**Background**

Schools and hobby clubs teach motion control with desktop robot arms, but an arm that is fixed to the table can't fetch anything. A specialist maker that sells through dealers wants a self-assembly kit: a jointed robotic arm with a claw, on a small wheeled base, which learners build, wire and program themselves. It expects to sell about 200 kits a year.

**Goals**

- Take a small apple or a tennis ball, about 67 mm across and up to 170 g, carry it and set it down.
- Hold that load level at 290 mm or more from the shoulder joint, without tipping over.
- Sweep the claw through at least 160° across the front while the base stands still.
- Drive at 0.15 m/s or faster, climb a 1:12 ramp and cross 2 mm edges.
- Sense obstacles ahead and take commands by radio.
- Work hard for 20 minutes on a charge.
- Stop every drive with one switch on top.

**Constraints**

- The base, with its wheels, stays within 310 × 225 mm. The whole weighs at most 1.7 kg without its load.
- No loose piece is larger than 280 × 180 mm in plan, so that the kit fits the dealers' box.
- All drives are standard-size hobby servos, which clubs hold as spares: case 40.4 × 20 mm, ear holes on 49.5 × 10 mm, 25-tooth spline.
- Learners build and repair it with screwdrivers and spanners, without soldering. Dealers sell single pieces as spares.
- No plug goes in reversed, and no servo plug fits the sensor's socket.
- A USB lead, plugged in for programming, must not power the drives while the switch is off.
- It is used indoors, on dry floors.

**Design reasoning**

**What the apple asks of the arm**

The worst case is 170 g held level at full stretch. I make the upper arm 162 mm between its axes. The apple's middle then lies 164 mm from the elbow, so the reach is 326 mm against the 290 asked.

The apple loads the shoulder with 0.17 × 9.81 × 0.326 = 0.54 N m. The arm's own 0.26 kg adds about 0.49, which makes 1.03 N m. The elbow carries about 0.40 N m.

A hobby servo can hold about a third of its stall torque steadily. The shoulder therefore gets a servo that stalls at 3.2 N m on 6 V (1.07 steady), and the elbow one that stalls at 1.75 N m (0.58 steady). The shoulder has only 4% in hand, so I make the arm no longer.

**Where the elbow servo rides**

A bar linkage would let the elbow's servo sit at the base. Out in the forearm, its 60 g costs the shoulder about 0.06 × 9.81 × 0.17 = 0.10 N m. The linkage saves that, but adds bars and pivots whose play a learner must set. I drive each joint directly and accept the 0.10 N m.

**A 63 mm sandwich**

Shoulder and elbow each have a servo in one plate, its horn on the next plate outward and a plain idler on the opposite side. The finger hangs on its horn alone. The servo sets the width. Its case reaches 26.7 mm inward from its ears, so a 2 mm plate and 31 mm spacers leave 6.3 mm behind it for leads. Horn, idler and outer plates bring the arm to 63 mm.

The far plates take the torque of these three servos, so they are aluminium 5052: 2 mm, but 3 mm for the far upper arm, whose slim rails the swivel twists. The near plates carry no horn and are 3 mm acrylic. Acrylic on both sides would be simpler to buy, but it would creep under the horn screws.

The idler is a brass bush under an M4 screw. Its 8.44 mm journal runs in an 8.5 mm seat, which also passes over the 8 mm screw head. The near upper arm can therefore slide on after both idlers are fitted.

**A claw with three contacts**

The far forearm plate runs out into a fixed jaw. Two finger plates close on the apple, one each side of the jaw's plane. The finger's servo gives 0.33 N m steadily, and the push acts 42 mm from its pivot, so the grip is about 7.9 N. Held by friction of 0.3 on two sides, the apple needs 1.67 / 0.6 = 2.8 N. The controller reads the finger's current and stops closing at the rated torque.

**Keeping the arm's weight off the swivel servo**

A turntable straight on the servo would hang a tipping moment of about 1.1 N m on a 5.9 mm spline. Instead, a hub turns in a 40 × 52 × 7 ball bearing. The horn can slide 0.5 mm on its spline, so the servo gives torque only.

At full stretch the arm's inertia is about 0.17 × 0.336² + 0.17 × 0.23² + 0.003 = 0.03 kg m². The steady 0.33 N m brings it to 350°/s in about 0.6 s.

This stack sets the deck spacing: 20 mm column, 3 plate, 12 sleeve, 2 housing floor, 7 bearing and 6 packers make 50 mm. The turntable then lies flush with the top deck.

**Six points on the floor**

Two driven wheels steer by their difference in speed, and four ball castors carry the rest. Fixed wheels would lose their grip wherever the floor dips. Both wheel servos therefore ride in a bent aluminium cradle, which swings on two pivots 55 mm ahead of the axle. Two springs and the cradle's own weight press the tyres down with about 7.5 N in all.

At the foot of a 1:12 ramp the floor lies 75 × 172 / 247 / 12 = 4.4 mm below the line of the castors. The wheels can drop 6 mm. They rise only 1.4 mm, so one pair of castors lifts at a crest.

The front castors stand on a nose plate, 62 mm ahead of the swivel. At full stretch I estimate the centre of mass 41 mm behind them. Tucked under the deck's edge they would stand at about 33.5 mm, and the weight would hold the tail down with only 16.3 N × 12.5 mm = 204 N mm. The tyres would lift it with 7.5 N × 46.5 mm = 349 N mm.

**Making 200 sets**

At this volume no mould or press tool is worth making. Twenty different plates are laser-cut from sheet, and all but two of them pack flat. Slots are 3.4 mm wide, because cast acrylic sold as 3 mm gauges 2.7 to 3.3. Tabs and captive nuts join plates at right angles.

The cradle and the nose plate are bent on a brake. The nose plate's pivot holes are drilled after bending, so that they line up. The bearing housing is milled from acetal, the hub is turned and milled, and the spacers and bushes are turned.

Servos, horns, wheels, castors, bearing and standoffs are bought.

**Power, plugs and moving leads**

A 7.4 V, 2,200 mAh pack feeds the servos through three 6 V converters. One of them serves the shoulder alone, which draws about 5 A when stalled. Straight from a full pack, the shoulder's socket would give 8.4 V, and a club's 6 V spare put there by mistake could overheat and burn a learner. A 15 A fuse stands ahead of the rocker switch. A diode keeps USB power from the servos. The board comes soldered.

The battery and servo plugs are keyed. The ranger has a 2 mm pitch socket with a 6.9 mm mouth, which a 7.8 mm servo plug can't enter.

The arm's three leads pass under the shoulder servo and lie in a 115 mm loop on the top deck. The swivel's ends ask 85 mm of it. The loop is exposed and can snag, so it still needs a guard on the top deck.

**Building it and taking it apart**

The lower deck comes first, with castors, nose plate, ranger and cradle. Then follow the swivel stack, board, battery, top deck and wheels. The cheeks go onto the turntable and the turntable onto the hub. The upper arm's far plate, the forearm, the near plate and the finger close the arm, and the leads come last.

Two notches in the turntable's rim turn over the column screws, so the whole arm lifts off for repair once its leads are unplugged and their tie on the top deck is cut. A hatch opens over the board's plugs.

**Check against the brief**

- Apple of 170 g: met on torque at the 290 mm asked, with about 1.03 × 290 / 326 = 0.92 N m against 1.07. At full stretch the 4% rests on an estimated arm mass, so the arm must be weighed and the hold tested there; the grip is to be tested.
- Reach: met, 326 mm. The shoulder's converter keeps its steady margin of 4% until the pack is nearly empty; a 7.4 V servo on the bare pack would lose it below about 7.1 V.
- Tipping: forward, met by the estimate above. To the side, the rover leans on one tyre, 96 mm out. To be tested.
- Sweep: met, 180°.
- Speed: met at the servo's rated speed, 315 / 360 × π × 68 = 187 mm/s.
- Ramp: to be tested. It asks 16.3 / 12 = 1.4 N, and at its foot the tyres still bear about 4.9 N, or 2.0 N of grip at a friction of 0.4. That leaves 0.6 N for the castors' drag, which is to be measured.
- Edges of 2 mm: missed from a standstill at full stretch; a run-up is to be tested. A 15 mm ball needs a push of 0.93 times its load. With 7.5 N on the tyres and 0.4 on the tail, the front pair bears 8.4 N and asks 7.8, against 7.5 × 0.4 = 3.0 N of grip. To ask only 3.0 / 8.4 = 0.36 times its load, a ball would have to measure nearly 70 mm, so the rover must cross edges with its arm drawn in. The castors still need larger balls for that, to be sized by driving over such an edge; they may lengthen the base by 310 - 279 = 31 mm at most.
- Obstacle sensing and radio: met, by an infrared ranger and a Bluetooth module.
- Running time: 2.2 Ah / 5 A = 26 minutes by estimate; to be tested.
- One stop switch: met. The servos have no brakes, so the arm sinks when it is used. I have yet to ask the maker whether that will do, or whether the shoulder needs a spring to carry the arm.
- Base: met, 279 × 203 mm over castors and wheel screws.
- Mass: about 1.5 kg by estimate; to be weighed.
- Largest loose pieces: met, the decks at 250 × 152 mm and the cradle at 160 × 91 mm.
- Standard servos, no soldering, single spares: met. All six servos have the 40.4 × 20 mm case, ear holes on 49.5 × 10 mm and 25-tooth spline; the board comes soldered; plates, servos and board come apart again, so each can be replaced singly.
- Screwdrivers and spanners: met for building, missed for repair, as cable ties must also be cut when a tied lead comes off. They must give way to twist ties that open by hand, if these hold the moving leads in a test.
- Plugs: met. The six servo sockets are alike and all give 6 V, so every one suits a club's 6 V spare in voltage. At the wheels, a spare must be of the kind that turns on and on. At the shoulder, a spare must also stall at 3.2 N m or more, and at the elbow at 3 × 0.40 = 1.2 N m or more, or it can't hold the load at full stretch.
- USB: met.
- Indoor use: met; the open decks suit dry floors only.

The arm stays springy sideways: I estimate 9 mm at the claw under the swivel's steady torque. A blocked claw may bring the far upper arm to 187 MPa. Its alloy typically yields at 193, but only about 160 is guaranteed, so the plate may bend. It needs wider rails or thicker sheet, which is also to be tested.

The model that follows doesn't have the larger castors, the twist ties, the loop's guard and the stronger upper arm yet, and all four hold up its release.

design.py (build123d, millimetres) builds the pieces and their assembly, and ends with product, the parts list, where each made piece names the folder of its shop programs. Its other words: bodies: what moves as one, the first standing still; joins: how the copies of a body hold; joints: a tree, each at 0 in the pose drawn; after: joints that move first; loose: taken away before the rest moves; stops: copies that meet at the end of a range; rolls: how it runs on the floor; springs: their two ends; cables: drawn only; order: each copy with the way it comes from, and how far; show: about six seconds of the product at work; along: threaded on before the wire is fixed; in_place: wound, tied or threaded where it sits; yearly: how many are made in a year; spec: the ratings, loads, sizes and flows of such a product; drives: what moves each axis; tools: tool points with their payload. Part 1 of 2:

FILE: design.py
"""Seek N' Sneak: a servo arm of laser-cut plates on a two-deck rover. The swivel's axis is z, and the claw points to -x."""
import math

from build123d import *


# Sheet, and the joints between plates
PLATE, DECK = 3, 4  # cast acrylic
METAL, BEND_R = 2, 2  # aluminium 5052, anodised black, for the plates that take a servo's torque or the floor's blows
THICK_METAL = 3  # the same, for the far upper arm, whose rails the swivel twists
BEND = BEND_R + METAL
SLOT_W = PLATE + 0.4  # takes the tab of a cast sheet of 2.7 to 3.3
M3, M3_PITCH, M3_CORE, M3_CLEAR = 3, 0.5, 2.5, 3.4
TAB, TAB_H, TAB_PLAY, RELIEF = 8, DECK - 0.4, 0.2, 0.4  # a tab stays inside the thinnest sheet
WASHER_T = 0.5  # ISO 7089 M3
SLOT_DEPTH, SLOT_NUT_AT, SLOT_NUT = 9, 5, (5.7, 2.6)  # T-slot for a captive ISO 4032 M3 nut

# Standard-size hobby servo with a 25-tooth spline; heights count from the underside of its ears
SERVO_L, SERVO_W, SERVO_UP, SERVO_DOWN = 40.4, 20, 10, 26.7
SERVO_AXIS = 10.1  # from the short end, where the lead leaves
SERVO_MID = SERVO_AXIS - SERVO_L / 2
SERVO_EARS, EAR_T, EAR_HOLE, EAR_PITCH = 54.5, 2.5, 4.4, (49.5, 10)
EAR_HOLES = [(SERVO_MID + i * EAR_PITCH[0] / 2, k * EAR_PITCH[1] / 2) for i in (-1, 1) for k in (-1, 1)]
SERVO_PLAY, LEAD_NOTCH, LEAD_Z = 0.5, (3.6, 5), 4 - SERVO_DOWN
COLLAR_D, COLLAR_TOP = 13, 11.6
SPLINE_D, SPLINE_TEETH, SPLINE_TOP = 5.9, 25, 15.4
HORN_D, HORN_T, HORN_FOOT, HORN_TOP, HORN_CIRCLE = 20, 3, 12.1, 17, 14  # 25T disc horn
HORN_HOLES = [(HORN_CIRCLE / 2 * math.cos(math.radians(a)), HORN_CIRCLE / 2 * math.sin(math.radians(a))) for a in range(45, 360, 90)]
HEAD_CLEAR = 6.4  # passes the head of the horn's centre screw

# Chassis
DECK_FRONT, DECK_L, DECK_CORNER = -48, 250, 2
DECK_W = 152
GROUND, POST_L = 18, 50
LOWER_TOP = GROUND + DECK
TOP_UNDER = LOWER_TOP + POST_L
DECK_TOP = TOP_UNDER + DECK
POST_FIRST, POST_PITCH, POST_Y = -30, 98, 70
POSTS = [(POST_FIRST + i * POST_PITCH, k * POST_Y) for i in range(3) for k in (-1, 1)]
HATCH_X, HATCH_L, HATCH_W, HATCH_R = 96, 74, 68, 4  # over the board's plugs and fuse
SWITCH_AT, SWITCH_CUT, SWITCH_WELL = (94, 53), (28.7, 22), (32, 26)  # a 31 x 25 rocker switch lies sunk in the top deck
SWITCH_BRACKET, SWITCH_BRACKET_R, SWITCH_SCREWS = (52, 30), 8, [(-21, 0), (21, 0)]
RANGER_X, RANGER_Z, RANGER_PITCH, RANGER_EAR = -36.5, 47, 37, 1.5  # ears of a Sharp GP2Y0A ranger
RANGER_PLATE_W, RANGER_PLATE_H, RANGER_PLATE_TOP, RANGER_SLOTS = 38, 48, 16, (-12, 12)  # the turntable passes over its top, also on the thinnest sheet
BATTERY_X, BATTERY, PAD_T = 163, (34, 104, 16), 3  # the pack lies across the tail
STRAP_W, STRAP_T = 10, 1
STRAP_SLOTS = [(BATTERY_X + k * (BATTERY[0] / 2 + 1.5 * STRAP_T), 0) for k in (-1, 1)]
CHARGE_PLUG, CHARGE_Y, CHARGE_TILT = (24, 12, 8), -22, 22
TIE_W, TIE_T, TIE_HEAD = 2.5, 1, (4.7, 3.6, 4.4)  # cable ties
DECK_TIE_SPAN, DECK_TIE_H = 8, 4.4
SWIVEL_LEAD_TIE, CHARGE_LEAD_TIE, HATCH_TIE, TURNTABLE_TIE = (36, 33), (128, -42), (53, 0), (24, -6)

# Wheels. Their servos ride in a cradle, which swings on two pivots and is pressed to the floor by two springs
AXLE_X, TYRE_D, RIM_D, WHEEL_FOOT, WHEEL_W, WHEEL_TOP = 13, 68, 62, 12.5, 7.5, 18.5
AXLE_Z = TYRE_D / 2
WHEEL_WINDOWS, WHEEL_TURN = 5, 32
CRADLE_Y, CRADLE_SIDE, CRADLE_R = 80, (59, 28), 4  # outer faces of its sides
CRADLE_X, CRADLE_W, CRADLE_RISE = 4, 28, 1.5  # its web runs under the lower deck, and meets it after this rise
CRADLE_TOP = GROUND - CRADLE_RISE
CRADLE_Z = CRADLE_TOP - METAL
PIVOT, PIVOT_HOLE, PIVOT_BOSS_R = (-42, 10.5), 5.2, 5.5
CRADLE_BUSH_D, CRADLE_BUSH_L, CRADLE_BUSH_BORE, CRADLE_COLLAR_D, CRADLE_COLLAR_L = PIVOT_HOLE - 0.2, 4.5, 3.2, 8, 1  # the cradle floats 0.5 each way
DROOP_STOP = (38, AXLE_Z)  # a spacer in each side lands on the lower deck when the wheels have dropped 6
WHEEL_NOTCH_X, WHEEL_NOTCH_L, WHEEL_NOTCH_Y = 7.5, 53, 52
SPRING_WIRE, SPRING_D, SPRING_COILS, SPRING_FREE, SPRING_HOLE = 0.7, 9, 10, 34, 11.5  # 0.43 N/mm each; the tyres bear 7.5 N, and half of that at full droop
SPRINGS = [(CRADLE_X, k * 20) for k in (-1, 1)]

# Four flanged ball castors carry the rest of the weight. The front pair and the cradle's pivots sit on the nose plate
NOSE_BALL, TAIL_BALL = 15, 19  # a castor's two screws lie one ball's diameter from its middle
CASTOR_WALL, CASTOR_PLAY, CASTOR_FLANGE_T, CASTOR_RIM, CASTOR_END_R = 3, 0.5, 1.5, 4, 5
NOSE_CASTORS, TAIL_CASTORS = [(-62, k * 24) for k in (-1, 1)], [(185, k * 50) for k in (-1, 1)]
NOSE_CASTOR_SCREWS, TAIL_CASTOR_SCREWS = ([(x, y + k * ball) for x, y in pair for k in (-1, 1)] for pair, ball in ((NOSE_CASTORS, NOSE_BALL), (TAIL_CASTORS, TAIL_BALL)))
NOSE_CASTOR_HOLE, TAIL_CASTOR_HOLE = (ball + 2 * (CASTOR_WALL + CASTOR_PLAY) for ball in (NOSE_BALL, TAIL_BALL))
NOSE_Z, NOSE_Y, NOSE_EAR_W, NOSE_RIM = GROUND - METAL, CRADLE_Y - METAL - 1, 10, 5

# Controller board; places count from its middle
BOARD_X, BOARD_L, BOARD_W, BOARD_T, BOARD_R, BOARD_POST_L = 98, 84, 70, 1.6, 3, 15
BOARD_Z = LOWER_TOP + BOARD_POST_L
BOARD_HOLE, BOARD_HOLES = 3.2, [(i * 38, k * 31) for i in (-1, 1) for k in (-1, 1)]
PIN_PITCH, PIN, PIN_L, PIN_TAIL, PIN_HOLE, SOCKET_BASE, PLUG_H = 2.54, 0.64, 6, 3.2, 1, 2.5, 14  # 2.54 mm servo connector
SOCKET_X, SOCKET_PITCH = -35, 8
SOCKETS = {name: (SOCKET_X, (i - 2.5) * SOCKET_PITCH) for i, name in enumerate(("finger", "near wheel", "swivel", "elbow", "far wheel", "shoulder"))}
RANGER_SOCKET_AT = (6, -31)  # JST PH, as on the ranger itself: no servo plug enters it, and its plug fits no servo socket
PH_PITCH, PH_PIN, PH_TIP, PH_TAIL, PH_HOLE = 2, 0.5, 5, 3.4, 0.75  # pins of a JST B3B-PH-K
PH_BODY, PH_BODY_Y, PH_H, PH_WALL, PH_FLOOR, PH_KEY_W = (7.9, 4.5), -0.55, 6, 0.5, 1.15, 3  # its shroud stands off the middle of the pins
PH_PLUG_H, PH_PLAY, PH_LEAD_IN = 6.85, 0.1, 0.3  # JST PHR-3
INLET_AT, INLET_PITCH, INLET_HOLE = (28, 30), 5, 1.8  # keyed XT30 battery connector
INLET, INLET_H, INLET_WELL, INLET_PIN, INLET_PLUG_H = (10.2, 5.2), 10.7, 6.5, 2, 7
SWITCH_PADS_AT, SWITCH_PADS_PITCH, SWITCH_PADS_HOLE = (6.8, 30.5), 6, 2.15  # the switch's two leads are soldered in

# Swivel: a 6808 ball bearing on four columns, with the servo beneath it
BEARING_BORE, BEARING_D, BEARING_W, BEARING_BALL, BEARING_BALLS = 40, 52, 7, 3, 28
COLUMNS, COLUMN_L, SLEEVE_L = [(i * 24, k * 24) for i in (-1, 1) for k in (-1, 1)], 20, 12
HOUSING_W, HOUSING_FLOOR, HOUSING_R, LIP_D, LEAD_IN = 58, 2, 5, 49.5, 0.4
NIP, SPLINE_FLOAT = 0.1, 0.5  # both rings stand proud of their seats and are clamped; the horn slides on its spline, and the servo bears no weight
SERVO_PLATE_Z = LOWER_TOP + COLUMN_L
SERVO_PLATE_REAR = 42
SPRING_L = SERVO_PLATE_Z - CRADLE_TOP
SWIVEL_Z = SERVO_PLATE_Z + PLATE
HOUSING_Z = SWIVEL_Z + SLEEVE_L
SEAT_L = BEARING_W - NIP
HOUSING_H, BEARING_Z = HOUSING_FLOOR + SEAT_L, HOUSING_Z + HOUSING_FLOOR
BEARING_TOP = BEARING_Z + BEARING_W
HUB_D, HUB_FLANGE_D, HUB_FLANGE_T, HUB_POCKET_D = BEARING_BORE - 0.02, 43, 1.5, 21
HUB_H, HUB_Z = SEAT_L + HUB_FLANGE_T, BEARING_Z - HUB_FLANGE_T
HUB_POCKET_H = SWIVEL_Z + HORN_TOP + SPLINE_FLOAT - HUB_Z
HUB_CIRCLE = 30
HUB_HOLES = [(HUB_CIRCLE / 2 * i, HUB_CIRCLE / 2 * k) for i, k in ((1, 0), (0, 1), (-1, 0), (0, -1))]
TURNTABLE_D, TURNTABLE_GAP, DRIVER_NOTCH = 78, 1, 7

# Across the arm: the upper arm straddles the cheeks and the forearm, which are built alike
SPACER_D, SPACER_L, SPACER_THREAD, SPACER_DRILL, SPACER_EDGE = 6, 31, 9, 11.5, 0.3
IDLER_GAP = 4
LONG_SPACER_L = HORN_TOP + METAL + SPACER_L + PLATE + IDLER_GAP
UPPER_Y = LONG_SPACER_L / 2  # inner faces of the upper-arm plates
EAR_Y = UPPER_Y - HORN_TOP
FAR_Y = EAR_Y - METAL  # inner face of the far cheek and the jaw plate
NEAR_Y = FAR_Y - SPACER_L  # inner face of the near cheek and the forearm plate
IDLER_D, IDLER_CLEAR, IDLER_SEAT = 4, 4.2, 8.5  # the seat passes over the head of the idler's screw
BUSH_D, BUSH_L, BUSH_COLLAR_D, BUSH_COLLAR_L, BUSH_EDGE = IDLER_SEAT - 0.06, 7.5, 11.5, 3.5, 0.3  # the plate floats 0.5 each way on it

# Cheeks
CHEEK_L, CHEEK_H, CHEEK_FRONT_R, CHEEK_REAR_R = 59, 42, 10, 15
SHOULDER_X, SHOULDER_H = -10, 23.5
CHEEK_SPACER = (15, 37)
NEAR_TABS, NEAR_SLOTS, FAR_TABS, FAR_SLOTS = (-20, 20), (SHOULDER_X,), (-13, 13), (-23, 23)
CHEEK_SCREWS = [(x, NEAR_Y - PLATE / 2) for x in NEAR_SLOTS] + [(x, FAR_Y + METAL / 2) for x in FAR_SLOTS]
SADDLE_X, SADDLE_H, SADDLE_TAB = 8, SHOULDER_H - (SERVO_W + SERVO_PLAY) / 2, 6
SADDLE_NOTCH = (12, 7)  # passes a servo plug beside two leads

# Upper arm: u runs from shoulder to elbow, v to the front
UPPER_L, UPPER_ANGLE, END_R = 162, 75.4, 19
UPPER_WAIST, UPPER_BEND, RAIL, WEB, WINDOW_R = -2, 60, 4, 8, 3
UPPER_SPACERS = [(45, RAIL - END_R), (UPPER_L / 2, -10), (132.5, RAIL - END_R)]
EYES, EYE_R, EYE_HOLE = [(46.5, 1.5), (104.5, -1.2)], 3.5, 3  # for cable ties

# Forearm: u runs from elbow to finger pivot, v to the underside
FOREARM_L, FOREARM_ANGLE, FOREARM_WAIST, FOREARM_BEND = 109, 202.5, 11, 70
FOREARM_WINDOW_AT, FOREARM_WINDOW, FOREARM_WINDOW_R = (FOREARM_L / 2, -3.5), (29, 21), 1.5
JAW_WINDOW_R = 3  # the jaw plate's window has rounder corners, since this plate takes the forearm's twist
FOREARM_SPACERS = [(FOREARM_L, k * 14.5) for k in (-1, 1)]
FOREARM_SLOT, FOREARM_TIE_AT, FOREARM_TIE_SPAN = (10, 4), (33.5, -3.5), 17
FOREARM_TIE_HOLES = [(FOREARM_TIE_AT[0], FOREARM_TIE_AT[1] + k * FOREARM_TIE_SPAN / 2) for k in (-1, 1)]
ELBOW_SERVO_TURN = 171
JAW_L, JAW_TIP_R, JAW_ROOT_R, JAW_TAPER = 87, 1, 4, 5.7  # from the finger's pivot

# Finger: from its pivot, u toward the elbow and v upward
FINGER_SPACERS, FINGER_BOSS_R = [(-8.5, 34), (-39.5, 55)], 5
FINGER_ROOT_AT, FINGER_ROOT_R, FINGER_NECK = (4, 2), 18, (-8.7, 22)
CROWN_AT, CROWN_R, CROWN_END, BACK_R, BACK_END = (-47, 26.5), 35, 75, 62, 46
HOLLOW_AT, HOLLOW_R, HOLLOW_START, HOLLOW_END = (-49, 8), 42.6, 33, 132
FINGER_TIP = 156  # angle on the crown
APPLE_R, APPLE_TURN = 33.5, -25

WIRE_D, POWER_WIRE_D, RANGER_WIRE_D, TWIST_L, PARTED_L, LEAD_OUT = 1.3, 2.2, 1, 45, 15, SERVO_AXIS + 7.5
UP = (Align.CENTER, Align.CENTER, Align.MIN)
DOWN = (Align.CENTER, Align.CENTER, Align.MAX)


def polar(centre, radius, angle):
    return Vector(centre) + Vector(radius, 0).rotate(Axis.Z, angle)


def tangent_angle(a, b, reach):
    """Direction of the radius from a to a common tangent of two circles; reach is the sum of their radii if it crosses between them, else the difference."""
    between = Vector(b) - Vector(a)
    return math.degrees(math.atan2(between.Y, between.X) + math.acos(reach / between.length))


# Outlines that several plates share


def holes(places, diameter=M3_CLEAR):
    with BuildSketch(mode=Mode.PRIVATE) as sketch:
        with Locations(*places):
            Circle(diameter / 2)
    return sketch.sketch


def mortises(places, length=TAB, turn=0):
    """Slots for the tabs of a plate, with relieved corners."""
    with BuildSketch(mode=Mode.PRIVATE) as sketch:
        with Locations(*[Location(place, turn) for place in places]):
            Rectangle(length + TAB_PLAY, SLOT_W)
            with GridLocations(length + TAB_PLAY, SLOT_W, 2, 2):
                Circle(RELIEF)
    return sketch.sketch


def tabs(places, length=TAB):
    """The places lie on the edge that the tabs stand out from."""
    with BuildSketch(mode=Mode.PRIVATE) as sketch:
        with Locations(*places):
            Rectangle(length, 2 * TAB_H)
    return sketch.sketch


def nut_slots(xs):
    """T-slots that rise from the edge v = 0."""
    with BuildSketch(mode=Mode.PRIVATE) as sketch:
        with Locations(*[(x, 0) for x in xs]):
            Rectangle(M3_CLEAR, SLOT_DEPTH, align=(Align.CENTER, Align.MIN))
            with Locations((0, SLOT_NUT_AT)):
                Rectangle(*SLOT_NUT, align=(Align.CENTER, Align.MIN))
    return sketch.sketch


def servo_seat(axis, turn=0):
    """Window, lead notch and ear holes for a standard servo whose short end points along turn."""
    with BuildSketch(mode=Mode.PRIVATE) as sketch:
        with Locations(Location(axis, turn)):
            with Locations((SERVO_MID, 0)):
                RectangleRounded(SERVO_L + SERVO_PLAY, SERVO_W + SERVO_PLAY, 1)
            with Locations((SERVO_AXIS, 0)):
                Rectangle(*LEAD_NOTCH)
            with Locations(*EAR_HOLES):
                Circle(M3_CLEAR / 2)
    return sketch.sketch


def horn_seat(*axes):
    """Four holes on the 14 mm circle of a 25T disc horn, and room for its centre screw."""
    with BuildSketch(mode=Mode.PRIVATE) as sketch:
        with Locations(*axes):
            Circle(HEAD_CLEAR / 2)
            with Locations(*HORN_HOLES):
                Circle(M3_CLEAR / 2)
    return sketch.sketch


def tie_holes(place, turn=0):
    with BuildSketch(mode=Mode.PRIVATE) as sketch:
        with Locations(Location(place, turn)):
            with GridLocations(1, DECK_TIE_SPAN, 1, 2):
                Circle(M3_CLEAR / 2)
    return sketch.sketch


def waisted_link(length, waist, bend, inset=0):
    """Two round ends, a straight back, and a front that is drawn in to v = waist by an arc of radius bend."""
    end, hollow = END_R - inset, (length / 2, waist + bend)
    angle = tangent_angle((0, 0), hollow, END_R + bend)
    a, b = polar((0, 0), end, angle), polar(hollow, -bend - inset, angle)
    with BuildSketch(mode=Mode.PRIVATE) as sketch:
        with BuildLine():
            ThreePointArc((0, -end), (-end, 0), a)
            Line(a, b)
            ThreePointArc(b, (length / 2, waist - inset), (length - b.X, b.Y))
            Line((length - b.X, b.Y), (length - a.X, a.Y))
            ThreePointArc((length - a.X, a.Y), (length + end, 0), (length, -end))
            Line((length, -end), (0, -end))
        make_face()
    return sketch.sketch


def deck_outline():
    with BuildSketch(mode=Mode.PRIVATE) as sketch:
        with Locations((DECK_FRONT + DECK_L / 2, 0)):
            RectangleRounded(DECK_L, DECK_W, DECK_CORNER)
        add(holes(POSTS), mode=Mode.SUBTRACT)
    return sketch.sketch


def castor_flange(ball):
    end, radius = Vector(0, ball), ball / 2 + CASTOR_WALL + CASTOR_RIM
    angle = tangent_angle((0, 0), (ball, 0), radius - CASTOR_END_R)
    with BuildSketch(mode=Mode.PRIVATE) as sketch:
        with BuildLine():
            tip = CenterArc(end, CASTOR_END_R, 90 - angle, 2 * angle)
            crown = CenterArc((0, 0), radius, 90 + angle, 180 - 2 * angle)
            Line(tip @ 1, crown @ 0)
            Line(crown @ 1, -(tip @ 0))
            add([edge.rotate(Axis.Z, 180) for edge in edges()])
        make_face()
        add(holes([end, -end]), mode=Mode.SUBTRACT)
    return sketch.sketch


def bent_strip(half_width, back, way):
    """Section, in y and z, of a strip whose ends are bent square, upward (way 1) or downward (-1); back is the height of its outer face."""
    with BuildSketch(mode=Mode.PRIVATE) as sketch:
        with Locations((0, back + way * BEND)):
            SlotOverall(2 * half_width, 2 * BEND)
            SlotOverall(2 * (half_width - METAL), 2 * BEND_R, mode=Mode.SUBTRACT)
            Rectangle(2 * half_width, BEND, align=(Align.CENTER, Align.MIN if way > 0 else Align.MAX), mode=Mode.SUBTRACT)
    return sketch.sketch


def cradle_side():
    """In x and z of the chassis, from the end of the bend: the servo's seat, the arm to the pivot, and the lug for the droop stop."""
    with BuildSketch(mode=Mode.PRIVATE) as sketch:
        with Locations((AXLE_X + SERVO_MID, AXLE_Z)):
            RectangleRounded(*CRADLE_SIDE, CRADLE_R)
        with Locations((CRADLE_X, CRADLE_Z + BEND)):
            Rectangle(CRADLE_W, BEND, align=(Align.CENTER, Align.MIN))
        root = Vector(AXLE_X, AXLE_Z) + EAR_HOLES[0]
        SlotCenterPoint((root + PIVOT) / 2, PIVOT, 2 * PIVOT_BOSS_R)
        SlotCenterPoint((DROOP_STOP[0] - PIVOT_BOSS_R, AXLE_Z), DROOP_STOP, 2 * PIVOT_BOSS_R)
        add(servo_seat((AXLE_X, AXLE_Z)), mode=Mode.SUBTRACT)
        add(holes([PIVOT], PIVOT_HOLE), mode=Mode.SUBTRACT)
        add(holes([DROOP_STOP]), mode=Mode.SUBTRACT)
    return sketch.sketch


def nose_outline():
    """The flat part of the nose plate, up to the start of its two bends."""
    flat, ear_rear, (x, y) = NOSE_Y - BEND, PIVOT[0] + NOSE_EAR_W / 2, NOSE_CASTOR_SCREWS[-1]
    with BuildSketch(mode=Mode.PRIVATE) as sketch:
        with Locations((ear_rear - NOSE_EAR_W, 0)):
            Rectangle(NOSE_EAR_W + METAL, 2 * flat, align=(Align.MIN, Align.CENTER))
        with Locations((POST_FIRST, 0)):
            RectangleRounded(2 * NOSE_RIM, 2 * (POST_Y + NOSE_RIM), METAL)
        with Locations((x, 0)):
            Rectangle(PIVOT[0] - x, 2 * (y + CASTOR_END_R), align=(Align.MIN, Align.CENTER))
        with Locations(*NOSE_CASTORS):
            add(castor_flange(NOSE_BALL))
        add(holes(COLUMNS[:2], 2 * NOSE_RIM))
        with Locations(*[(ear_rear + METAL / 2, k * (flat + METAL / 2)) for k in (-1, 1)]):  # bend reliefs
            SlotCenterToCenter(2 * METAL, METAL, rotation=90, mode=Mode.SUBTRACT)
        with Locations((RANGER_X + PLATE / 2, 0)):  # room for the heads of the ranger plate's screws
            SlotCenterToCenter(2 * RANGER_SLOTS[1], 8, rotation=90, mode=Mode.SUBTRACT)
        add(holes(NOSE_CASTORS, NOSE_CASTOR_HOLE), mode=Mode.SUBTRACT)
        add(holes(POSTS[:2] + COLUMNS[:2] + NOSE_CASTOR_SCREWS), mode=Mode.SUBTRACT)
    return sketch.sketch


def nose_ear():
    """In x and z of the chassis, from the end of the bend."""
    with BuildSketch(mode=Mode.PRIVATE) as sketch:
        with Locations((PIVOT[0], GROUND - BEND)):
            Rectangle(NOSE_EAR_W, GROUND - BEND - PIVOT[1] + NOSE_RIM, align=(Align.CENTER, Align.MAX))
        fillet(sketch.vertices().group_by(Axis.Y)[0], METAL)
    return sketch.sketch


def cheek_outline(tab_xs, slot_xs):
    with BuildSketch(mode=Mode.PRIVATE) as sketch:
        Rectangle(CHEEK_L, CHEEK_H, align=(Align.CENTER, Align.MIN))
        front, rear = sketch.vertices().group_by(Axis.Y)[-1].sort_by(Axis.X)
        fillet(front, CHEEK_FRONT_R)
        fillet(sketch.vertices().sort_by_distance(rear)[0], CHEEK_REAR_R)
        add(tabs([(x, 0) for x in tab_xs]))
        add(nut_slots(slot_xs), mode=Mode.SUBTRACT)
        add(mortises([(SADDLE_X, SADDLE_H / 2)], SADDLE_TAB, 90), mode=Mode.SUBTRACT)
        add(holes([CHEEK_SPACER]), mode=Mode.SUBTRACT)
    return sketch.sketch


def upper_arm_outline():
    with BuildSketch(mode=Mode.PRIVATE) as windows:
        add(waisted_link(UPPER_L, UPPER_WAIST, UPPER_BEND, RAIL))
        add(holes([(0, 0), (UPPER_L, 0)], 2 * END_R), mode=Mode.SUBTRACT)
        with Locations((UPPER_L / 2, 0)):
            Rectangle(WEB, 2 * END_R, mode=Mode.SUBTRACT)
        fillet(windows.vertices().filter_by(lambda v: END_R / 3 < v.X < UPPER_L - END_R / 3 and not WEB < abs(v.X - UPPER_L / 2) < UPPER_BEND / 2), WINDOW_R)
        add(holes(UPPER_SPACERS[::2], 2 * RAIL), mode=Mode.SUBTRACT)
        add(holes(EYES, 2 * EYE_R), mode=Mode.SUBTRACT)
    with BuildSketch(mode=Mode.PRIVATE) as sketch:
        add(waisted_link(UPPER_L, UPPER_WAIST, UPPER_BEND))
        add(windows.sketch, mode=Mode.SUBTRACT)
        add(holes(UPPER_SPACERS), mode=Mode.SUBTRACT)
        add(holes(EYES, EYE_HOLE), mode=Mode.SUBTRACT)
    return sketch.sketch


def forearm_outline(window_r):
    with BuildSketch(mode=Mode.PRIVATE) as sketch:
        add(waisted_link(FOREARM_L, FOREARM_WAIST, FOREARM_BEND))
        with Locations(FOREARM_WINDOW_AT):
            RectangleRounded(*FOREARM_WINDOW, window_r, mode=Mode.SUBTRACT)
    return sketch.sketch


BACK_AT = polar(CROWN_AT, CROWN_R - BACK_R, CROWN_END)


def finger_hook():
    """The curved part of both finger plates, from the hollow's start round the tip to the end of the back."""
    with BuildLine(mode=Mode.PRIVATE) as line:
        hollow = CenterArc(HOLLOW_AT, HOLLOW_R, HOLLOW_START, HOLLOW_END - HOLLOW_START)
        crown = CenterArc(CROWN_AT, CROWN_R, FINGER_TIP, CROWN_END - FINGER_TIP)
        SagittaArc(hollow @ 1, crown @ 0, 0.7)
        CenterArc(BACK_AT, BACK_R, CROWN_END, BACK_END - CROWN_END)
    return line.line


# Chassis plates


def make_lower_deck():
    with BuildPart() as deck:
        with BuildSketch():
            add(deck_outline())
            add(holes(COLUMNS + [(BOARD_X + x, y) for x, y in BOARD_HOLES] + [(RANGER_X + PLATE / 2, y) for y in RANGER_SLOTS]), mode=Mode.SUBTRACT)
            add([tie_holes(SWIVEL_LEAD_TIE), tie_holes(CHARGE_LEAD_TIE, 90)], mode=Mode.SUBTRACT)
            add(holes(TAIL_CASTOR_SCREWS), mode=Mode.SUBTRACT)
            add(holes(TAIL_CASTORS, TAIL_CASTOR_HOLE), mode=Mode.SUBTRACT)
            add(holes(SPRINGS, SPRING_HOLE), mode=Mode.SUBTRACT)
            with Locations(*[(WHEEL_NOTCH_X, k * DECK_W / 2) for k in (-1, 1)]):  # the wheel servos drop through these
                RectangleRounded(WHEEL_NOTCH_L, DECK_W - 2 * WHEEL_NOTCH_Y, 2, mode=Mode.SUBTRACT)
            add(mortises([(RANGER_X + PLATE / 2, 0)], turn=90), mode=Mode.SUBTRACT)
            with Locations((-SERVO_MID - 4, 0)):  # the swivel servo's foot and lead
                RectangleRounded(SERVO_L + 10, SERVO_W + 2, 2, mode=Mode.SUBTRACT)
            with Locations(*STRAP_SLOTS):
                RectangleRounded(STRAP_T + 3, STRAP_W + 3, 1, mode=Mode.SUBTRACT)
        extrude(amount=DECK)
    return deck.part


def make_top_deck():
    with BuildPart() as deck:
        with BuildSketch():
            add(deck_outline())
            Circle(TURNTABLE_D / 2 + TURNTABLE_GAP, mode=Mode.SUBTRACT)  # the turntable lies flush
            with Locations((HATCH_X, 0)):
                RectangleRounded(HATCH_L, HATCH_W, HATCH_R, mode=Mode.SUBTRACT)
            with Locations(SWITCH_AT):
                RectangleRounded(*SWITCH_WELL, 1, mode=Mode.SUBTRACT)
                add(holes(SWITCH_SCREWS), mode=Mode.SUBTRACT)
            add(tie_holes(HATCH_TIE), mode=Mode.SUBTRACT)
        extrude(amount=DECK)
    return deck.part


def make_castor_pad():
    """It packs a tail castor down to the height of those on the nose plate."""
    with BuildPart() as pad:
        with BuildSketch():
            add(castor_flange(TAIL_BALL))
            Circle(TAIL_CASTOR_HOLE / 2, mode=Mode.SUBTRACT)
        extrude(amount=METAL)
    return pad.part


def make_nose_plate():
    with BuildPart() as plate:
        with BuildSketch(Plane.XY.offset(NOSE_Z)):
            add(nose_outline())
        extrude(amount=METAL)
        with BuildSketch(Plane.YZ.offset(PIVOT[0])):
            add(bent_strip(NOSE_Y, GROUND, -1))
            Rectangle(2 * (NOSE_Y - BEND), 2 * GROUND, mode=Mode.SUBTRACT)
        extrude(amount=NOSE_EAR_W / 2, both=True)
        with BuildSketch(Plane.XZ.offset(NOSE_Y - METAL), Plane.XZ.offset(-NOSE_Y)):
            add(nose_ear())
            add(holes([PIVOT]), mode=Mode.SUBTRACT)  # drilled after bending
        extrude(amount=METAL)
    return plate.part


def make_wheel_cradle():
    with BuildPart() as cradle:
        with BuildSketch(Plane.YZ.offset(CRADLE_X)):
            add(bent_strip(CRADLE_Y, CRADLE_Z, 1))
        extrude(amount=CRADLE_W / 2, both=True)
        with Locations(*[(x, y, CRADLE_TOP) for x, y in SPRINGS]):
            Hole(M3_CLEAR / 2)
        with BuildSketch(Plane.XZ.offset(CRADLE_Y - METAL), Plane.XZ.offset(-CRADLE_Y)):
            add(cradle_side())
        extrude(amount=METAL)
    return cradle.part


def make_axle_spring():
    return make_ring(SPRING_D - 2 * SPRING_WIRE, SPRING_D, SPRING_L)


def make_switch_bracket():
    """It hangs under the top deck, which is too thick for the switch's snaps."""
    with BuildPart() as bracket:
        with BuildSketch():
            RectangleRounded(*SWITCH_BRACKET, SWITCH_BRACKET_R)
            Rectangle(*SWITCH_CUT, mode=Mode.SUBTRACT)
            add(holes(SWITCH_SCREWS), mode=Mode.SUBTRACT)
        extrude(amount=PLATE)
    return bracket.part


def make_ranger_plate():
    with BuildPart() as plate:
        with BuildSketch():
            half, top = RANGER_PLATE_W / 2, RANGER_PLATE_TOP / 2
            Polygon((-half, 0), (half, 0), (half, RANGER_Z - LOWER_TOP), (top, RANGER_PLATE_H), (-top, RANGER_PLATE_H), (-half, RANGER_Z - LOWER_TOP), align=None)
            fillet(vertices().filter_by_position(Axis.Y, 1, RANGER_PLATE_H), 4)
            add(tabs([(0, 0)]))
            add(nut_slots(RANGER_SLOTS), mode=Mode.SUBTRACT)
            add(holes([(0, RANGER_Z - LOWER_TOP + k * RANGER_PITCH / 2) for k in (-1, 1)]), mode=Mode.SUBTRACT)
        extrude(amount=PLATE)
    return plate.part


# Swivel


def make_servo_plate():
    with BuildPart() as plate:
        with BuildSketch():
            with Locations((-HOUSING_W / 2, 0)):
                RectangleRounded(HOUSING_W / 2 + SERVO_PLATE_REAR, HOUSING_W, HOUSING_R, align=(Align.MIN, Align.CENTER))
            add(servo_seat((0, 0), 180), mode=Mode.SUBTRACT)
            add(holes(COLUMNS + SPRINGS), mode=Mode.SUBTRACT)
        extrude(amount=PLATE)
    return plate.part


def make_bearing_housing():
    with BuildPart() as housing:
        with BuildSketch():
            RectangleRounded(HOUSING_W, HOUSING_W, HOUSING_R)
            add(holes(COLUMNS), mode=Mode.SUBTRACT)
        extrude(amount=HOUSING_H)
        with Locations((0, 0, HOUSING_H)):
            CounterBoreHole(LIP_D / 2, BEARING_D / 2, SEAT_L)  # H7 seat of the 6808 bearing
        chamfer(housing.edges().filter_by(GeomType.CIRCLE).group_by(Axis.Z)[-1].sort_by(SortBy.RADIUS)[-1], LEAD_IN)
    return housing.part


def make_bearing_retainer():
    with BuildPart() as retainer:
        with BuildSketch():
            RectangleRounded(HOUSING_W, HOUSING_W, HOUSING_R)
            Circle(LIP_D / 2, mode=Mode.SUBTRACT)
            add(holes(COLUMNS), mode=Mode.SUBTRACT)
        extrude(amount=METAL)
    return retainer.part


def make_swivel_hub():
    with BuildPart() as hub:
        Cylinder(HUB_D / 2, HUB_H, align=UP)  # h6 journal for the 6808 bearing
        chamfer(hub.edges().sort_by(Axis.Z)[-1], LEAD_IN)
        Cylinder(HUB_FLANGE_D / 2, HUB_FLANGE_T, align=UP)
        Cylinder(HUB_POCKET_D / 2, HUB_POCKET_H, align=UP, mode=Mode.SUBTRACT)
        chamfer(hub.edges().group_by(Axis.Z)[0].sort_by(SortBy.RADIUS)[0], LEAD_IN)
        with BuildSketch():
            add(horn_seat((0, 0)))
            add(holes(HUB_HOLES, M3))
        extrude(amount=HUB_H, mode=Mode.SUBTRACT)
    return hub.part


def make_turntable_packer():
    """Two of them stand on the bearing's inner ring, round the heads of the horn screws."""
    with BuildPart() as packer:
        with BuildSketch():
            Circle(HUB_FLANGE_D / 2)
            Circle(HUB_POCKET_D / 2, mode=Mode.SUBTRACT)
            add(holes(HUB_HOLES), mode=Mode.SUBTRACT)
        extrude(amount=PLATE)
    return packer.part


def make_turntable():
    with BuildPart() as turntable:
        with BuildSketch():
            Circle(TURNTABLE_D / 2)
            with PolarLocations(TURNTABLE_D / 2, 2):  # turned over the four column screws, they let the whole arm be taken off
                SlotCenterToCenter(TURNTABLE_D - 2 * math.hypot(*COLUMNS[0]), DRIVER_NOTCH, mode=Mode.SUBTRACT)
            add(tie_holes(TURNTABLE_TIE), mode=Mode.SUBTRACT)
            add(holes(HUB_HOLES + CHEEK_SCREWS), mode=Mode.SUBTRACT)
            add(mortises([(x, NEAR_Y - PLATE / 2) for x in NEAR_TABS]), mode=Mode.SUBTRACT)
            add(mortises([(x, FAR_Y + METAL / 2) for x in FAR_TABS]), mode=Mode.SUBTRACT)  # these hold the far cheek lengthwise; cross plate and spacer set it sideways
        extrude(amount=DECK)
    return turntable.part


# Arm


def make_near_cheek():
    with BuildPart() as cheek:
        with BuildSketch():
            add(cheek_outline(NEAR_TABS, NEAR_SLOTS))
            add(holes([(SHOULDER_X, SHOULDER_H)], IDLER_CLEAR), mode=Mode.SUBTRACT)
        extrude(amount=PLATE)
    return cheek.part


def make_far_cheek():
    with BuildPart() as cheek:
        with BuildSketch():
            add(cheek_outline(FAR_TABS, FAR_SLOTS))
            add(servo_seat((SHOULDER_X, SHOULDER_H), 180), mode=Mode.SUBTRACT)
        extrude(amount=METAL)
    return cheek.part


def make_cheek_cross_plate():
    """It stands under the shoulder servo and keeps the cheeks square; the arm's leads pass under it."""
    with BuildPart() as plate:
        with BuildSketch():
            Rectangle(SPACER_L, SADDLE_H)
            with Locations(((METAL - PLATE) / 2, 0)):
                Rectangle(PLATE + SPACER_L + METAL, SADDLE_TAB)
            with Locations((0, -SADDLE_H / 2)):
                RectangleRounded(SADDLE_NOTCH[0], 2 * SADDLE_NOTCH[1], 2, mode=Mode.SUBTRACT)
        extrude(amount=PLATE)
    return plate.part


def make_near_upper_arm():
    with BuildPart() as plate:
        with BuildSketch():
            add(upper_arm_outline())
            add(holes([(0, 0), (UPPER_L, 0)], IDLER_SEAT), mode=Mode.SUBTRACT)  # reamed for the idler bushes
        extrude(amount=PLATE)
    return plate.part


def make_far_upper_arm():
    with BuildPart() as plate:
        with BuildSketch():
            add(upper_arm_outline())
            add(horn_seat((0, 0), (UPPER_L, 0)), mode=Mode.SUBTRACT)
        extrude(amount=THICK_METAL)
    return plate.part


def make_forearm_plate():
    with BuildPart() as plate:
        with BuildSketch():
            add(forearm_outline(FOREARM_WINDOW_R))
            Circle(IDLER_CLEAR / 2, mode=Mode.SUBTRACT)
            with Locations((FOREARM_L, 0)):
                RectangleRounded(*FOREARM_SLOT, 1, mode=Mode.SUBTRACT)
            add(holes(FOREARM_SPACERS), mode=Mode.SUBTRACT)
            add(holes(FOREARM_TIE_HOLES), mode=Mode.SUBTRACT)
        extrude(amount=PLATE)
    return plate.part


JAW_TIP = Vector(FOREARM_L + JAW_L, END_R - JAW_TIP_R)


def make_jaw_plate():
    """The far side of the forearm: it carries the elbow and finger servos, and runs out into the fixed jaw."""
    with BuildPart() as plate:
        with BuildSketch():
            add(forearm_outline(JAW_WINDOW_R))
            with BuildLine():
                tip = CenterArc(JAW_TIP, JAW_TIP_R, 90, JAW_TAPER - 180)
                Polyline(tip @ 1, polar(tip @ 1, -JAW_L, JAW_TAPER), (FOREARM_L, END_R), tip @ 0)
            make_face()
            fillet(vertices().sort_by_distance((FOREARM_L + END_R, 0))[0], JAW_ROOT_R)
            add(servo_seat((0, 0), ELBOW_SERVO_TURN), mode=Mode.SUBTRACT)
            add(servo_seat((FOREARM_L, 0)), mode=Mode.SUBTRACT)
            add(holes(FOREARM_SPACERS), mode=Mode.SUBTRACT)
        extrude(amount=METAL)
    return plate.part


def make_long_finger():
    with BuildPart() as finger:
        with BuildSketch():
            with BuildLine():
                add(finger_hook())
                root = CenterArc(FINGER_ROOT_AT, FINGER_ROOT_R, BACK_END, -262)
                Line(polar(BACK_AT, BACK_R, BACK_END), root @ 0)
                ThreePointArc(root @ 1, FINGER_NECK, polar(HOLLOW_AT, HOLLOW_R, HOLLOW_START))
            make_face()
            add(horn_seat((0, 0)), mode=Mode.SUBTRACT)
            add(holes(FINGER_SPACERS), mode=Mode.SUBTRACT)
        extrude(amount=METAL)
    return finger.part


def make_short_finger():
    with BuildPart() as finger:
        with BuildSketch():
            with BuildLine():
                add(finger_hook())
                boss = CenterArc(FINGER_SPACERS[0], FINGER_BOSS_R, BACK_END, -180)
                Line(polar(BACK_AT, BACK_R, BACK_END), boss @ 0)
                Line(boss @ 1, polar(HOLLOW_AT, HOLLOW_R, HOLLOW_START))
            make_face()
            add(holes(FINGER_SPACERS), mode=Mode.SUBTRACT)
        extrude(amount=PLATE)
    return finger.part


def spacer(length):
    """Round, and tapped M3 at both ends."""
    with BuildPart() as post:
        Cylinder(SPACER_D / 2, length, align=UP)
        chamfer(post.edges().filter_by(GeomType.CIRCLE), SPACER_EDGE)
        for end in (Location((0, 0, length)), Location((0, 0, 0), (180, 0, 0))):
            with Locations(end):
                Cylinder(M3 / 2, SPACER_THREAD, align=DOWN, mode=Mode.SUBTRACT)
                Cylinder(M3_CORE / 2, SPACER_DRILL, align=DOWN, mode=Mode.SUBTRACT)
    return post.part


def make_short_spacer():
    return spacer(SPACER_L)


def make_long_spacer():
    return spacer(LONG_SPACER_L)


def collared_bush(journal, length, collar_d, collar_l, bore):
    with BuildPart() as bush:
        Cylinder(journal / 2, length, align=UP)
        chamfer(bush.edges().sort_by(Axis.Z)[-1], BUSH_EDGE)
        Cylinder(collar_d / 2, collar_l, align=UP)
        Cylinder(bore / 2, length, align=UP, mode=Mode.SUBTRACT)
    return bush.part


IDLER_BUSH = (BUSH_D, BUSH_L, BUSH_COLLAR_D, BUSH_COLLAR_L, IDLER_CLEAR)
CRADLE_BUSH = (CRADLE_BUSH_D, CRADLE_BUSH_L, CRADLE_COLLAR_D, CRADLE_COLLAR_L, CRADLE_BUSH_BORE)


def make_idler_bush():
    return collared_bush(*IDLER_BUSH)


def make_cradle_bush():
    return collared_bush(*CRADLE_BUSH)


def make_controller_board():
    with BuildPart() as board:
        with BuildSketch():
            RectangleRounded(BOARD_L, BOARD_W, BOARD_R)
            add(holes(BOARD_HOLES, BOARD_HOLE), mode=Mode.SUBTRACT)
            add(holes([(x + k * PIN_PITCH, y) for x, y in SOCKETS.values() for k in (-1, 0, 1)], PIN_HOLE), mode=Mode.SUBTRACT)
            with Locations(RANGER_SOCKET_AT):
                with GridLocations(PH_PITCH, 1, 3, 1):
                    Circle(PH_HOLE / 2, mode=Mode.SUBTRACT)
            for (x, y), pitch, hole in ((INLET_AT, INLET_PITCH, INLET_HOLE), (SWITCH_PADS_AT, SWITCH_PADS_PITCH, SWITCH_PADS_HOLE)):
                add(holes([(x + k * pitch / 2, y) for k in (-1, 1)], hole), mode=Mode.SUBTRACT)
        extrude(amount=BOARD_T)
    return board.part


# Bought units


def make_servo_case():
    with BuildPart() as case:
        with Locations((SERVO_MID, 0, -SERVO_DOWN)):
            Box(SERVO_L, SERVO_W, SERVO_UP + SERVO_DOWN, align=UP)
        fillet(case.edges().filter_by(Axis.Z), 1)
        with BuildSketch(Plane.XY.offset(4.9), Plane.XY.offset(-17.5)):  # seams between lid, middle and floor
            with Locations((SERVO_MID, 0)):
                Rectangle(SERVO_L + 1, SERVO_W + 1)
                RectangleRounded(SERVO_L - 0.5, SERVO_W - 0.5, 0.75, mode=Mode.SUBTRACT)
        extrude(amount=0.25, mode=Mode.SUBTRACT)
        with BuildSketch():
            with Locations((SERVO_MID, 0)):
                RectangleRounded(SERVO_EARS, SERVO_W, 1.6)
            add(holes(EAR_HOLES, EAR_HOLE), mode=Mode.SUBTRACT)
        extrude(amount=EAR_T)
        with BuildSketch(Plane.XY.offset(SERVO_UP)):
            Circle(COLLAR_D / 2)
            with Locations((-8, 0)):
                Circle(5)
        extrude(amount=COLLAR_TOP - SERVO_UP)
        with Locations((0, 0, COLLAR_TOP)):
            Hole(SPLINE_D / 2 + 0.05, 2)
        with Locations((SERVO_AXIS, 0, LEAD_Z)):
            Box(3, 3 * WIRE_D + 0.6, WIRE_D + 0.6, mode=Mode.SUBTRACT)  # where the lead comes out
    return case.part


def spline(diameter, groove):
    with BuildSketch(mode=Mode.PRIVATE) as sketch:
        Circle(diameter / 2)
        with PolarLocations(diameter / 2, SPLINE_TEETH):
            Rectangle(0.6, groove, mode=Mode.SUBTRACT)
    return sketch.sketch


def spline_socket():
    """The room for the 25-tooth spline and its screw, in a horn or a wheel."""
    with BuildPart(mode=Mode.PRIVATE) as socket:
        with BuildSketch(Plane.XY.offset(HORN_FOOT)):
            add(spline(SPLINE_D + 0.02, 0.28))
        extrude(amount=SPLINE_TOP - HORN_FOOT)
        with Locations((0, 0, SPLINE_TOP)):
            Cylinder(1.6, WHEEL_TOP - SPLINE_TOP, align=UP)
    return socket.part


def make_servo_output():
    with BuildPart() as output:
        with Locations((0, 0, COLLAR_TOP - 2)):
            Cylinder(SPLINE_D / 2, 2.4, align=UP)
        with BuildSketch(Plane.XY.offset(SPLINE_TOP)):
            add(spline(SPLINE_D, 0.3))
        extrude(amount=COLLAR_TOP + 0.4 - SPLINE_TOP)
        with Locations((0, 0, SPLINE_TOP)):
            Hole(M3 / 2, 5.2)
    return output.part


def make_servo_horn():
    with BuildPart() as horn:
        with Locations((0, 0, HORN_TOP)):
            Cylinder(HORN_D / 2, HORN_T, align=DOWN)
            chamfer(horn.edges().filter_by(GeomType.CIRCLE), 0.3)
            Cylinder(4.5, HORN_TOP - HORN_FOOT, align=DOWN)
            with Locations(*HORN_HOLES):
                Hole(M3 / 2)
        add(spline_socket(), mode=Mode.SUBTRACT)
    return horn.part


def make_wheel():
    web = WHEEL_TOP - 2.5
    with BuildSketch() as window:
        Circle(26.5)
        Circle(17.5, mode=Mode.SUBTRACT)
        Polygon((0, 0), polar((0, 0), RIM_D, -17), polar((0, 0), RIM_D, 17), align=None, mode=Mode.INTERSECT)
        fillet(window.vertices().filter_by(lambda v: abs(v.Y) > 1), 2)
    with BuildPart() as wheel:
        with BuildSketch(Plane.XY.offset(WHEEL_FOOT)):
            Circle(RIM_D / 2)
            Circle(RIM_D / 2 - 2, mode=Mode.SUBTRACT)
        extrude(amount=WHEEL_W)
        with BuildSketch(Plane.XY.offset(web)):
            Circle(RIM_D / 2 - 1)
            with PolarLocations(0, WHEEL_WINDOWS):
                add(window.sketch, mode=Mode.SUBTRACT)
        extrude(amount=1.7)
        with BuildSketch(Plane.XY.offset(web)):  # boss and ribs
            Circle(9)
            with PolarLocations(RIM_D / 4, WHEEL_WINDOWS, start_angle=-22):
                Rectangle(RIM_D / 2 - 2, 1.2)
        extrude(amount=WHEEL_TOP - web)
        with Locations((0, 0, HORN_FOOT)):
            Cylinder(5, web - HORN_FOOT, align=UP)
        with PolarLocations(HORN_CIRCLE / 2, 4):
            Hole(1)
        add(spline_socket(), mode=Mode.SUBTRACT)
    return wheel.part


def make_tyre():
    with BuildPart() as tyre:
        with BuildSketch(Plane.XY.offset(WHEEL_FOOT)):
            Circle(TYRE_D / 2)
            Circle(RIM_D / 2, mode=Mode.SUBTRACT)
        extrude(amount=WHEEL_W)
        fillet(tyre.edges().filter_by(GeomType.CIRCLE).group_by(SortBy.RADIUS)[-1], 2)
    return tyre.part


def make_castor_cup(ball):
    """z = 0 is the top of its flange; a quarter of the ball stands out below."""
    middle, radius = ball / 2 - NOSE_Z, ball / 2 + CASTOR_WALL
    with BuildPart() as cup:
        with Locations((0, 0, middle)):
            Cylinder(radius, radius, align=UP)
            fillet(cup.edges().group_by(Axis.Z)[-1], METAL)
            Cone(ball / 2, radius, ball / 4, align=DOWN)  # cover that keeps the ball in
        with BuildSketch():
            add(castor_flange(ball))
        extrude(amount=-CASTOR_FLANGE_T)
        with Locations((0, 0, middle)):
            Sphere(ball / 2 + 0.1, mode=Mode.SUBTRACT)
    return cup.part


def make_castor_ball(diameter):
    with BuildPart() as ball:
        Sphere(diameter / 2)
    return ball.part


BALL_CIRCLE = (BEARING_BORE + BEARING_D) / 2


def bearing_ring(bore, outer):
    with BuildPart() as ring:
        with BuildSketch(Plane.XZ):
            with Locations(((bore + outer) / 4, BEARING_W / 2)):
                Rectangle((outer - bore) / 2, BEARING_W)
            chamfer(vertices(), 0.3)
            with Locations((BALL_CIRCLE / 2, BEARING_W / 2)):
                Circle(BEARING_BALL * 0.52, mode=Mode.SUBTRACT)
        revolve(axis=Axis.Z)
    return ring.part


def make_bearing_outer_ring():
    return bearing_ring(BALL_CIRCLE + 0.6 * BEARING_BALL, BEARING_D)


def make_bearing_inner_ring():
    return bearing_ring(BEARING_BORE, BALL_CIRCLE - 0.6 * BEARING_BALL)


def make_bearing_balls():
    with BuildPart() as balls:
        with BuildSketch(Plane.XZ):  # cage
            with Locations((BALL_CIRCLE / 2, BEARING_W / 2 + 0.6)):
                Rectangle(1, 2.4)
        revolve(axis=Axis.Z)
        with Locations((0, 0, BEARING_W / 2)):
            with PolarLocations(BALL_CIRCLE / 2, BEARING_BALLS):
                Sphere(BEARING_BALL / 2)
    return balls.part


def make_ranger():
    with BuildPart() as ranger:
        with BuildSketch():
            SlotCenterToCenter(RANGER_PITCH, 7.5)
            with GridLocations(RANGER_PITCH, 1, 2, 1):
                Circle(1.6, mode=Mode.SUBTRACT)
        extrude(amount=RANGER_EAR)
        Box(29.5, 13, 6.3, align=UP)
        Box(29.5, 8.4, 11.5, align=UP)
        with Locations((-10, 0, 0)):  # lamp
            Cylinder(3.2, 13.5, align=UP)
        with Locations((6, 0, 0)):  # receiver
            Box(16, 7.2, 13.5, align=UP)
        with Locations((0, 9, 0)):  # JST PH socket with its plug
            Box(10, 7, 5, align=UP)
    return ranger.part


def make_battery():
    with BuildPart() as battery:
        Box(*BATTERY, align=UP)
        fillet(battery.edges(), 1.5)
    return battery.part


def make_battery_pad():
    with BuildPart() as pad:
        Box(BATTERY[0] - 4, BATTERY[1] - 4, PAD_T, align=UP)
    return pad.part


def make_battery_strap():
    """It goes round the pack and the deck; z = 0 is the deck's underside."""
    height = DECK + PAD_T + BATTERY[2]
    with BuildPart() as strap:
        with BuildSketch(Plane.XZ):
            with Locations((0, height / 2)):
                RectangleRounded(BATTERY[0] + 2 * STRAP_T, height + 2 * STRAP_T, 1.5 + STRAP_T)
                RectangleRounded(BATTERY[0], height, 1.5, mode=Mode.SUBTRACT)
        extrude(amount=STRAP_W / 2, both=True)
    return strap.part


def make_cable_tie(span, plate, room):
    """It runs through two holes, span apart, in a plate that lies under z = 0, and holds leads in the room above."""
    with BuildPart() as tie:
        with BuildSketch(Plane.YZ):
            with Locations((0, (room - plate) / 2)):
                RectangleRounded(span + TIE_T, room + plate + 2 * TIE_T, 0.8 + TIE_T)
                RectangleRounded(span - TIE_T, room + plate, 0.8, mode=Mode.SUBTRACT)
        extrude(amount=TIE_W / 2, both=True)
        with Locations((0, span / 2, 0)):
            Box(*TIE_HEAD, align=(Align.CENTER, Align.MIN, Align.MIN))
    return tie.part


def make_charge_plug():
    length, width, height = CHARGE_PLUG
    with BuildPart() as plug:
        Box(length, width, height, align=(Align.MIN, Align.CENTER, Align.MIN))
        fillet(plug.edges().filter_by(Axis.X), 2)
        with BuildSketch(Plane.YZ):  # one round and one square mouth key it
            with Locations((-width / 4, height / 2)):
                Circle(2)
            with Locations((width / 4, height / 2)):
                Rectangle(4, 4)
        extrude(amount=10, mode=Mode.SUBTRACT)
    return plug.part


def make_servo_socket():
    with BuildPart() as socket:
        Box(3 * PIN_PITCH, 4, SOCKET_BASE, align=UP)
        with Locations((0, 2.1, 0)):  # the wall keys the plug
            Box(3 * PIN_PITCH, 1, 9, align=UP)
        with GridLocations(PIN_PITCH, 1, 3, 1):
            Box(PIN, PIN, SOCKET_BASE, align=UP, mode=Mode.SUBTRACT)
    return socket.part


def make_socket_pin():
    with BuildPart() as pin:
        with Locations((0, 0, -PIN_TAIL)):
            Box(PIN, PIN, PIN_TAIL + SOCKET_BASE + PIN_L, align=UP)
    return pin.part


def make_servo_plug():
    with BuildPart() as plug:
        with Locations((0, -0.5, 0)):
            Box(3 * PIN_PITCH + 0.2, 4, PLUG_H, align=UP)
        chamfer(plug.edges().filter_by(Axis.Z).group_by(Axis.Y)[0], 0.6)
        with GridLocations(PIN_PITCH, 1, 3, 1):
            Box(PIN - 0.04, PIN - 0.04, PIN_L, align=UP, mode=Mode.SUBTRACT)  # the contacts grip the pins
            with Locations((0, 0, PLUG_H)):
                Hole(WIRE_D / 2 + 0.1, PLUG_H - PIN_L + 0.5)
    return plug.part

def make_ranger_socket():
    length, width = PH_BODY
    with BuildPart() as socket:
        with Locations((0, PH_BODY_Y, 0)):
            Box(length, width, PH_H, align=UP)
        with Locations((0, PH_BODY_Y, PH_FLOOR)):
            Box(length - 2 * PH_WALL, width - 2 * PH_WALL, PH_H, align=UP, mode=Mode.SUBTRACT)
            with Locations((0, width / 2)):  # the gap in this wall takes the plug's key
                Box(PH_KEY_W, width, PH_H, align=UP, mode=Mode.SUBTRACT)
        with Locations((0, 0, -PH_TAIL)):
            with GridLocations(PH_PITCH, 1, 3, 1):
                Box(PH_PIN, PH_PIN, PH_TAIL + PH_TIP, align=UP)
    return socket.part


def make_ranger_plug():
    """z = 0 is the floor of its socket."""
    length, width = PH_BODY
    with BuildPart() as plug:
        with BuildSketch():
            with Locations((0, PH_BODY_Y)):
                Rectangle(length - 2 * (PH_WALL + PH_PLAY), width - 2 * (PH_WALL + PH_PLAY))
                Rectangle(PH_KEY_W - 2 * PH_PLAY, width / 2, align=(Align.CENTER, Align.MIN))  # key
        extrude(amount=PH_PLUG_H)
        chamfer(plug.edges().group_by(Axis.Z)[0], PH_LEAD_IN)
        with Locations((0, PH_BODY_Y, PH_PLUG_H)):  # rim to pull it by
            Box(length - PH_PLAY, width, 2 * PH_WALL, align=DOWN)
        with GridLocations(PH_PITCH, 1, 3, 1):
            Box(PH_PIN - 0.04, PH_PIN - 0.04, PH_TIP - PH_FLOOR, align=UP, mode=Mode.SUBTRACT)  # the contacts grip the pins
            with Locations((0, 0, PH_PLUG_H)):
                Hole(RANGER_WIRE_D / 2 + 0.1, PH_FLOOR + PH_PLUG_H - PH_TIP + 0.5)
    return plug.part


def inlet_outline(inset=0):
    """Two cut corners at the minus pole key it."""
    with BuildSketch(mode=Mode.PRIVATE) as sketch:
        Rectangle(INLET[0] - 2 * inset, INLET[1] - 2 * inset)
        chamfer(sketch.vertices().group_by(Axis.X)[-1], 1.2)
    return sketch.sketch


def make_battery_socket():
    with BuildPart() as socket:
        with BuildSketch():
            add(inlet_outline())
        extrude(amount=INLET_H)
        with BuildSketch(Plane.XY.offset(INLET_H)):
            add(inlet_outline(0.6))
        extrude(amount=-INLET_WELL, mode=Mode.SUBTRACT)
        with GridLocations(INLET_PITCH, 1, 2, 1):
            Cylinder(INLET_PIN / 2, INLET_H - 1, align=UP)
            Cylinder(INLET_HOLE / 2 - 0.1, PIN_TAIL, align=DOWN)
    return socket.part


def make_battery_plug():
    """z = 0 is the rim of its socket."""
    with BuildPart() as plug:
        with BuildSketch():
            add(inlet_outline())
        extrude(amount=INLET_PLUG_H)
        with BuildSketch():
            add(inlet_outline(0.7))
        extrude(amount=0.3 - INLET_WELL)
        with GridLocations(INLET_PITCH, 1, 2, 1):
            Cylinder(INLET_PIN / 2 - 0.02, INLET_WELL, align=DOWN, mode=Mode.SUBTRACT)  # the contacts grip the pins
            with Locations((0, 0, INLET_PLUG_H)):
                Hole(POWER_WIRE_D / 2 + 0.1, INLET_PLUG_H / 2)
    return plug.part


SWITCH_FACE, SWITCH_BODY_L, SWITCH_RIM, SWITCH_DEPTH, ROCKER_TILT = (31, 25), 28.5, 2.2, 17, 8
SWITCH_TABS, SWITCH_TAB, RECEPTACLE_L = (0, 10), (0.8, 6.3, 9), 16


def make_switch_housing():
    length, width = SWITCH_CUT
    with BuildPart() as housing:
        Box(*SWITCH_FACE, SWITCH_RIM, align=UP)
        fillet(housing.edges().filter_by(Axis.Z), 1)
        chamfer(housing.faces().sort_by(Axis.Z)[-1].edges(), 0.5)
        Box(length - 0.5, width - 0.3, SWITCH_DEPTH, align=DOWN)
        with BuildSketch(Plane.XZ):  # snap wedges
            end = length / 2 - 0.3
            Polygon((end, -PLATE), (end, -PLATE - 8), (end + 0.75, -PLATE), align=None)
            mirror(about=Plane.YZ)
        extrude(amount=4.8, both=True)
        with Locations((0, 0, -5.6)):  # well for the rocker
            Box(length - 2.5, width - 1.7, 10, align=UP, mode=Mode.SUBTRACT)
        with Locations(Location((0, 0, SWITCH_RIM / 2), (90, 0, 0))):
            Cylinder(0.65, width - 0.8, mode=Mode.SUBTRACT)
        with Locations(*[(x, 0, -SWITCH_DEPTH) for x in SWITCH_TABS]):
            Box(*SWITCH_TAB, align=DOWN)
    return housing.part


def make_switch_rocker():
    r, slope, top = SWITCH_BODY_L / 2 - 1.3, math.tan(math.radians(ROCKER_TILT)), SWITCH_RIM / 2 + 0.3
    with BuildPart() as level:
        with BuildSketch(Plane.XZ):
            Circle(r)
            Polygon((0, top), (-r, top + r * slope), (-r, -2), (r, -2), (r, top + r * slope), align=None, mode=Mode.INTERSECT)
        extrude(amount=SWITCH_CUT[1] / 2 - 1, both=True)
        Cylinder(0.6, SWITCH_CUT[1] - 0.9, rotation=(90, 0, 0))
    with BuildPart() as rocker:  # as sold, switched off
        with Locations(Location((0, 0, SWITCH_RIM / 2), (0, -ROCKER_TILT, 0))):
            add(level.part)
    return rocker.part


def make_receptacle():
    """z = 0 is the end of the switch's tab; the wire is crimped in at -z."""
    thickness, width, length = SWITCH_TAB
    grip = length - 1.5
    with BuildPart() as receptacle:
        with Locations((0, 0, grip)):
            Box(3, width + 1.4, grip + 1, align=DOWN)
            fillet(receptacle.edges().filter_by(Axis.Z), 1)
            Cylinder(1.4, RECEPTACLE_L, align=DOWN)
            Box(thickness - 0.04, width + 0.1, grip, align=DOWN, mode=Mode.SUBTRACT)
    return receptacle.part


def make_apple():
    with BuildPart() as apple:
        with BuildSketch(Plane.XZ):
            with BuildLine():
                skin = CenterArc((0, 0), APPLE_R, -62, 124)
                TangentArc(skin @ 1, (2, APPLE_R - 11), tangent=skin % 1)
                TangentArc(skin @ 0, (2, 11 - APPLE_R), tangent=-(skin % 0))
                Polyline((2, APPLE_R - 11), (0, APPLE_R - 15), (0, 15 - APPLE_R), (2, 11 - APPLE_R))
            make_face()
        revolve(axis=Axis.Z)
    return apple.part


# Fasteners


def make_screw(d, length):
    """ISO 7045 pan head with a cross recess."""
    head, height = {3: (5.6, 2.4), 4: (8, 3.1)}[d]
    with BuildPart() as screw:
        Cylinder(head / 2, height, align=UP)
        fillet(screw.edges().sort_by(Axis.Z)[-1], height / 2)
        Cylinder(d / 2, length, align=DOWN)
        chamfer(screw.edges().sort_by(Axis.Z)[0], 0.12 * d)
        with Locations((0, 0, height)):
            Box(d, d / 4, height, mode=Mode.SUBTRACT)
            Box(d / 4, d, height, mode=Mode.SUBTRACT)
    return screw.part


def hexagon(flats, height, turn=0):
    with BuildPart(mode=Mode.PRIVATE) as body:
        Cylinder(0.59 * flats, height, align=UP)
        chamfer(body.edges().filter_by(GeomType.CIRCLE), 0.08 * flats)
        with BuildSketch():
            RegularPolygon(flats / 2, 6, major_radius=False, rotation=turn)
        extrude(amount=height, mode=Mode.INTERSECT)
    return body.part


def make_nut():
    with BuildPart() as nut:
        add(hexagon(5.5, 2.4))
        Hole(M3 / 2)
    return nut.part


def make_lock_nut(d):
    """ISO 10511, with a nylon ring."""
    flats, nut_h, height = {3: (5.5, 2.4, 4), 4: (7, 3.2, 5)}[d]
    with BuildPart() as nut:
        add(hexagon(flats, nut_h))
        Cylinder(0.47 * flats, height, align=UP)
        chamfer(nut.edges().sort_by(Axis.Z)[-1], 0.07 * flats)
        Hole(d / 2)
    return nut.part


def standoff_thread(length):
    return length / 2 if length <= 20 else 8


def make_standoff(length):
    with BuildPart() as standoff:
        add(hexagon(5.5, length, 30))
        with Locations((0, 0, 0), (0, 0, length - standoff_thread(length))):
            Cylinder(M3 / 2, standoff_thread(length), align=UP, mode=Mode.SUBTRACT)
    return standoff.part


def make_ring(bore, outer, height):
    with BuildPart() as ring:
        Cylinder(outer / 2, height, align=UP)
        Hole(bore / 2)
    return ring.part
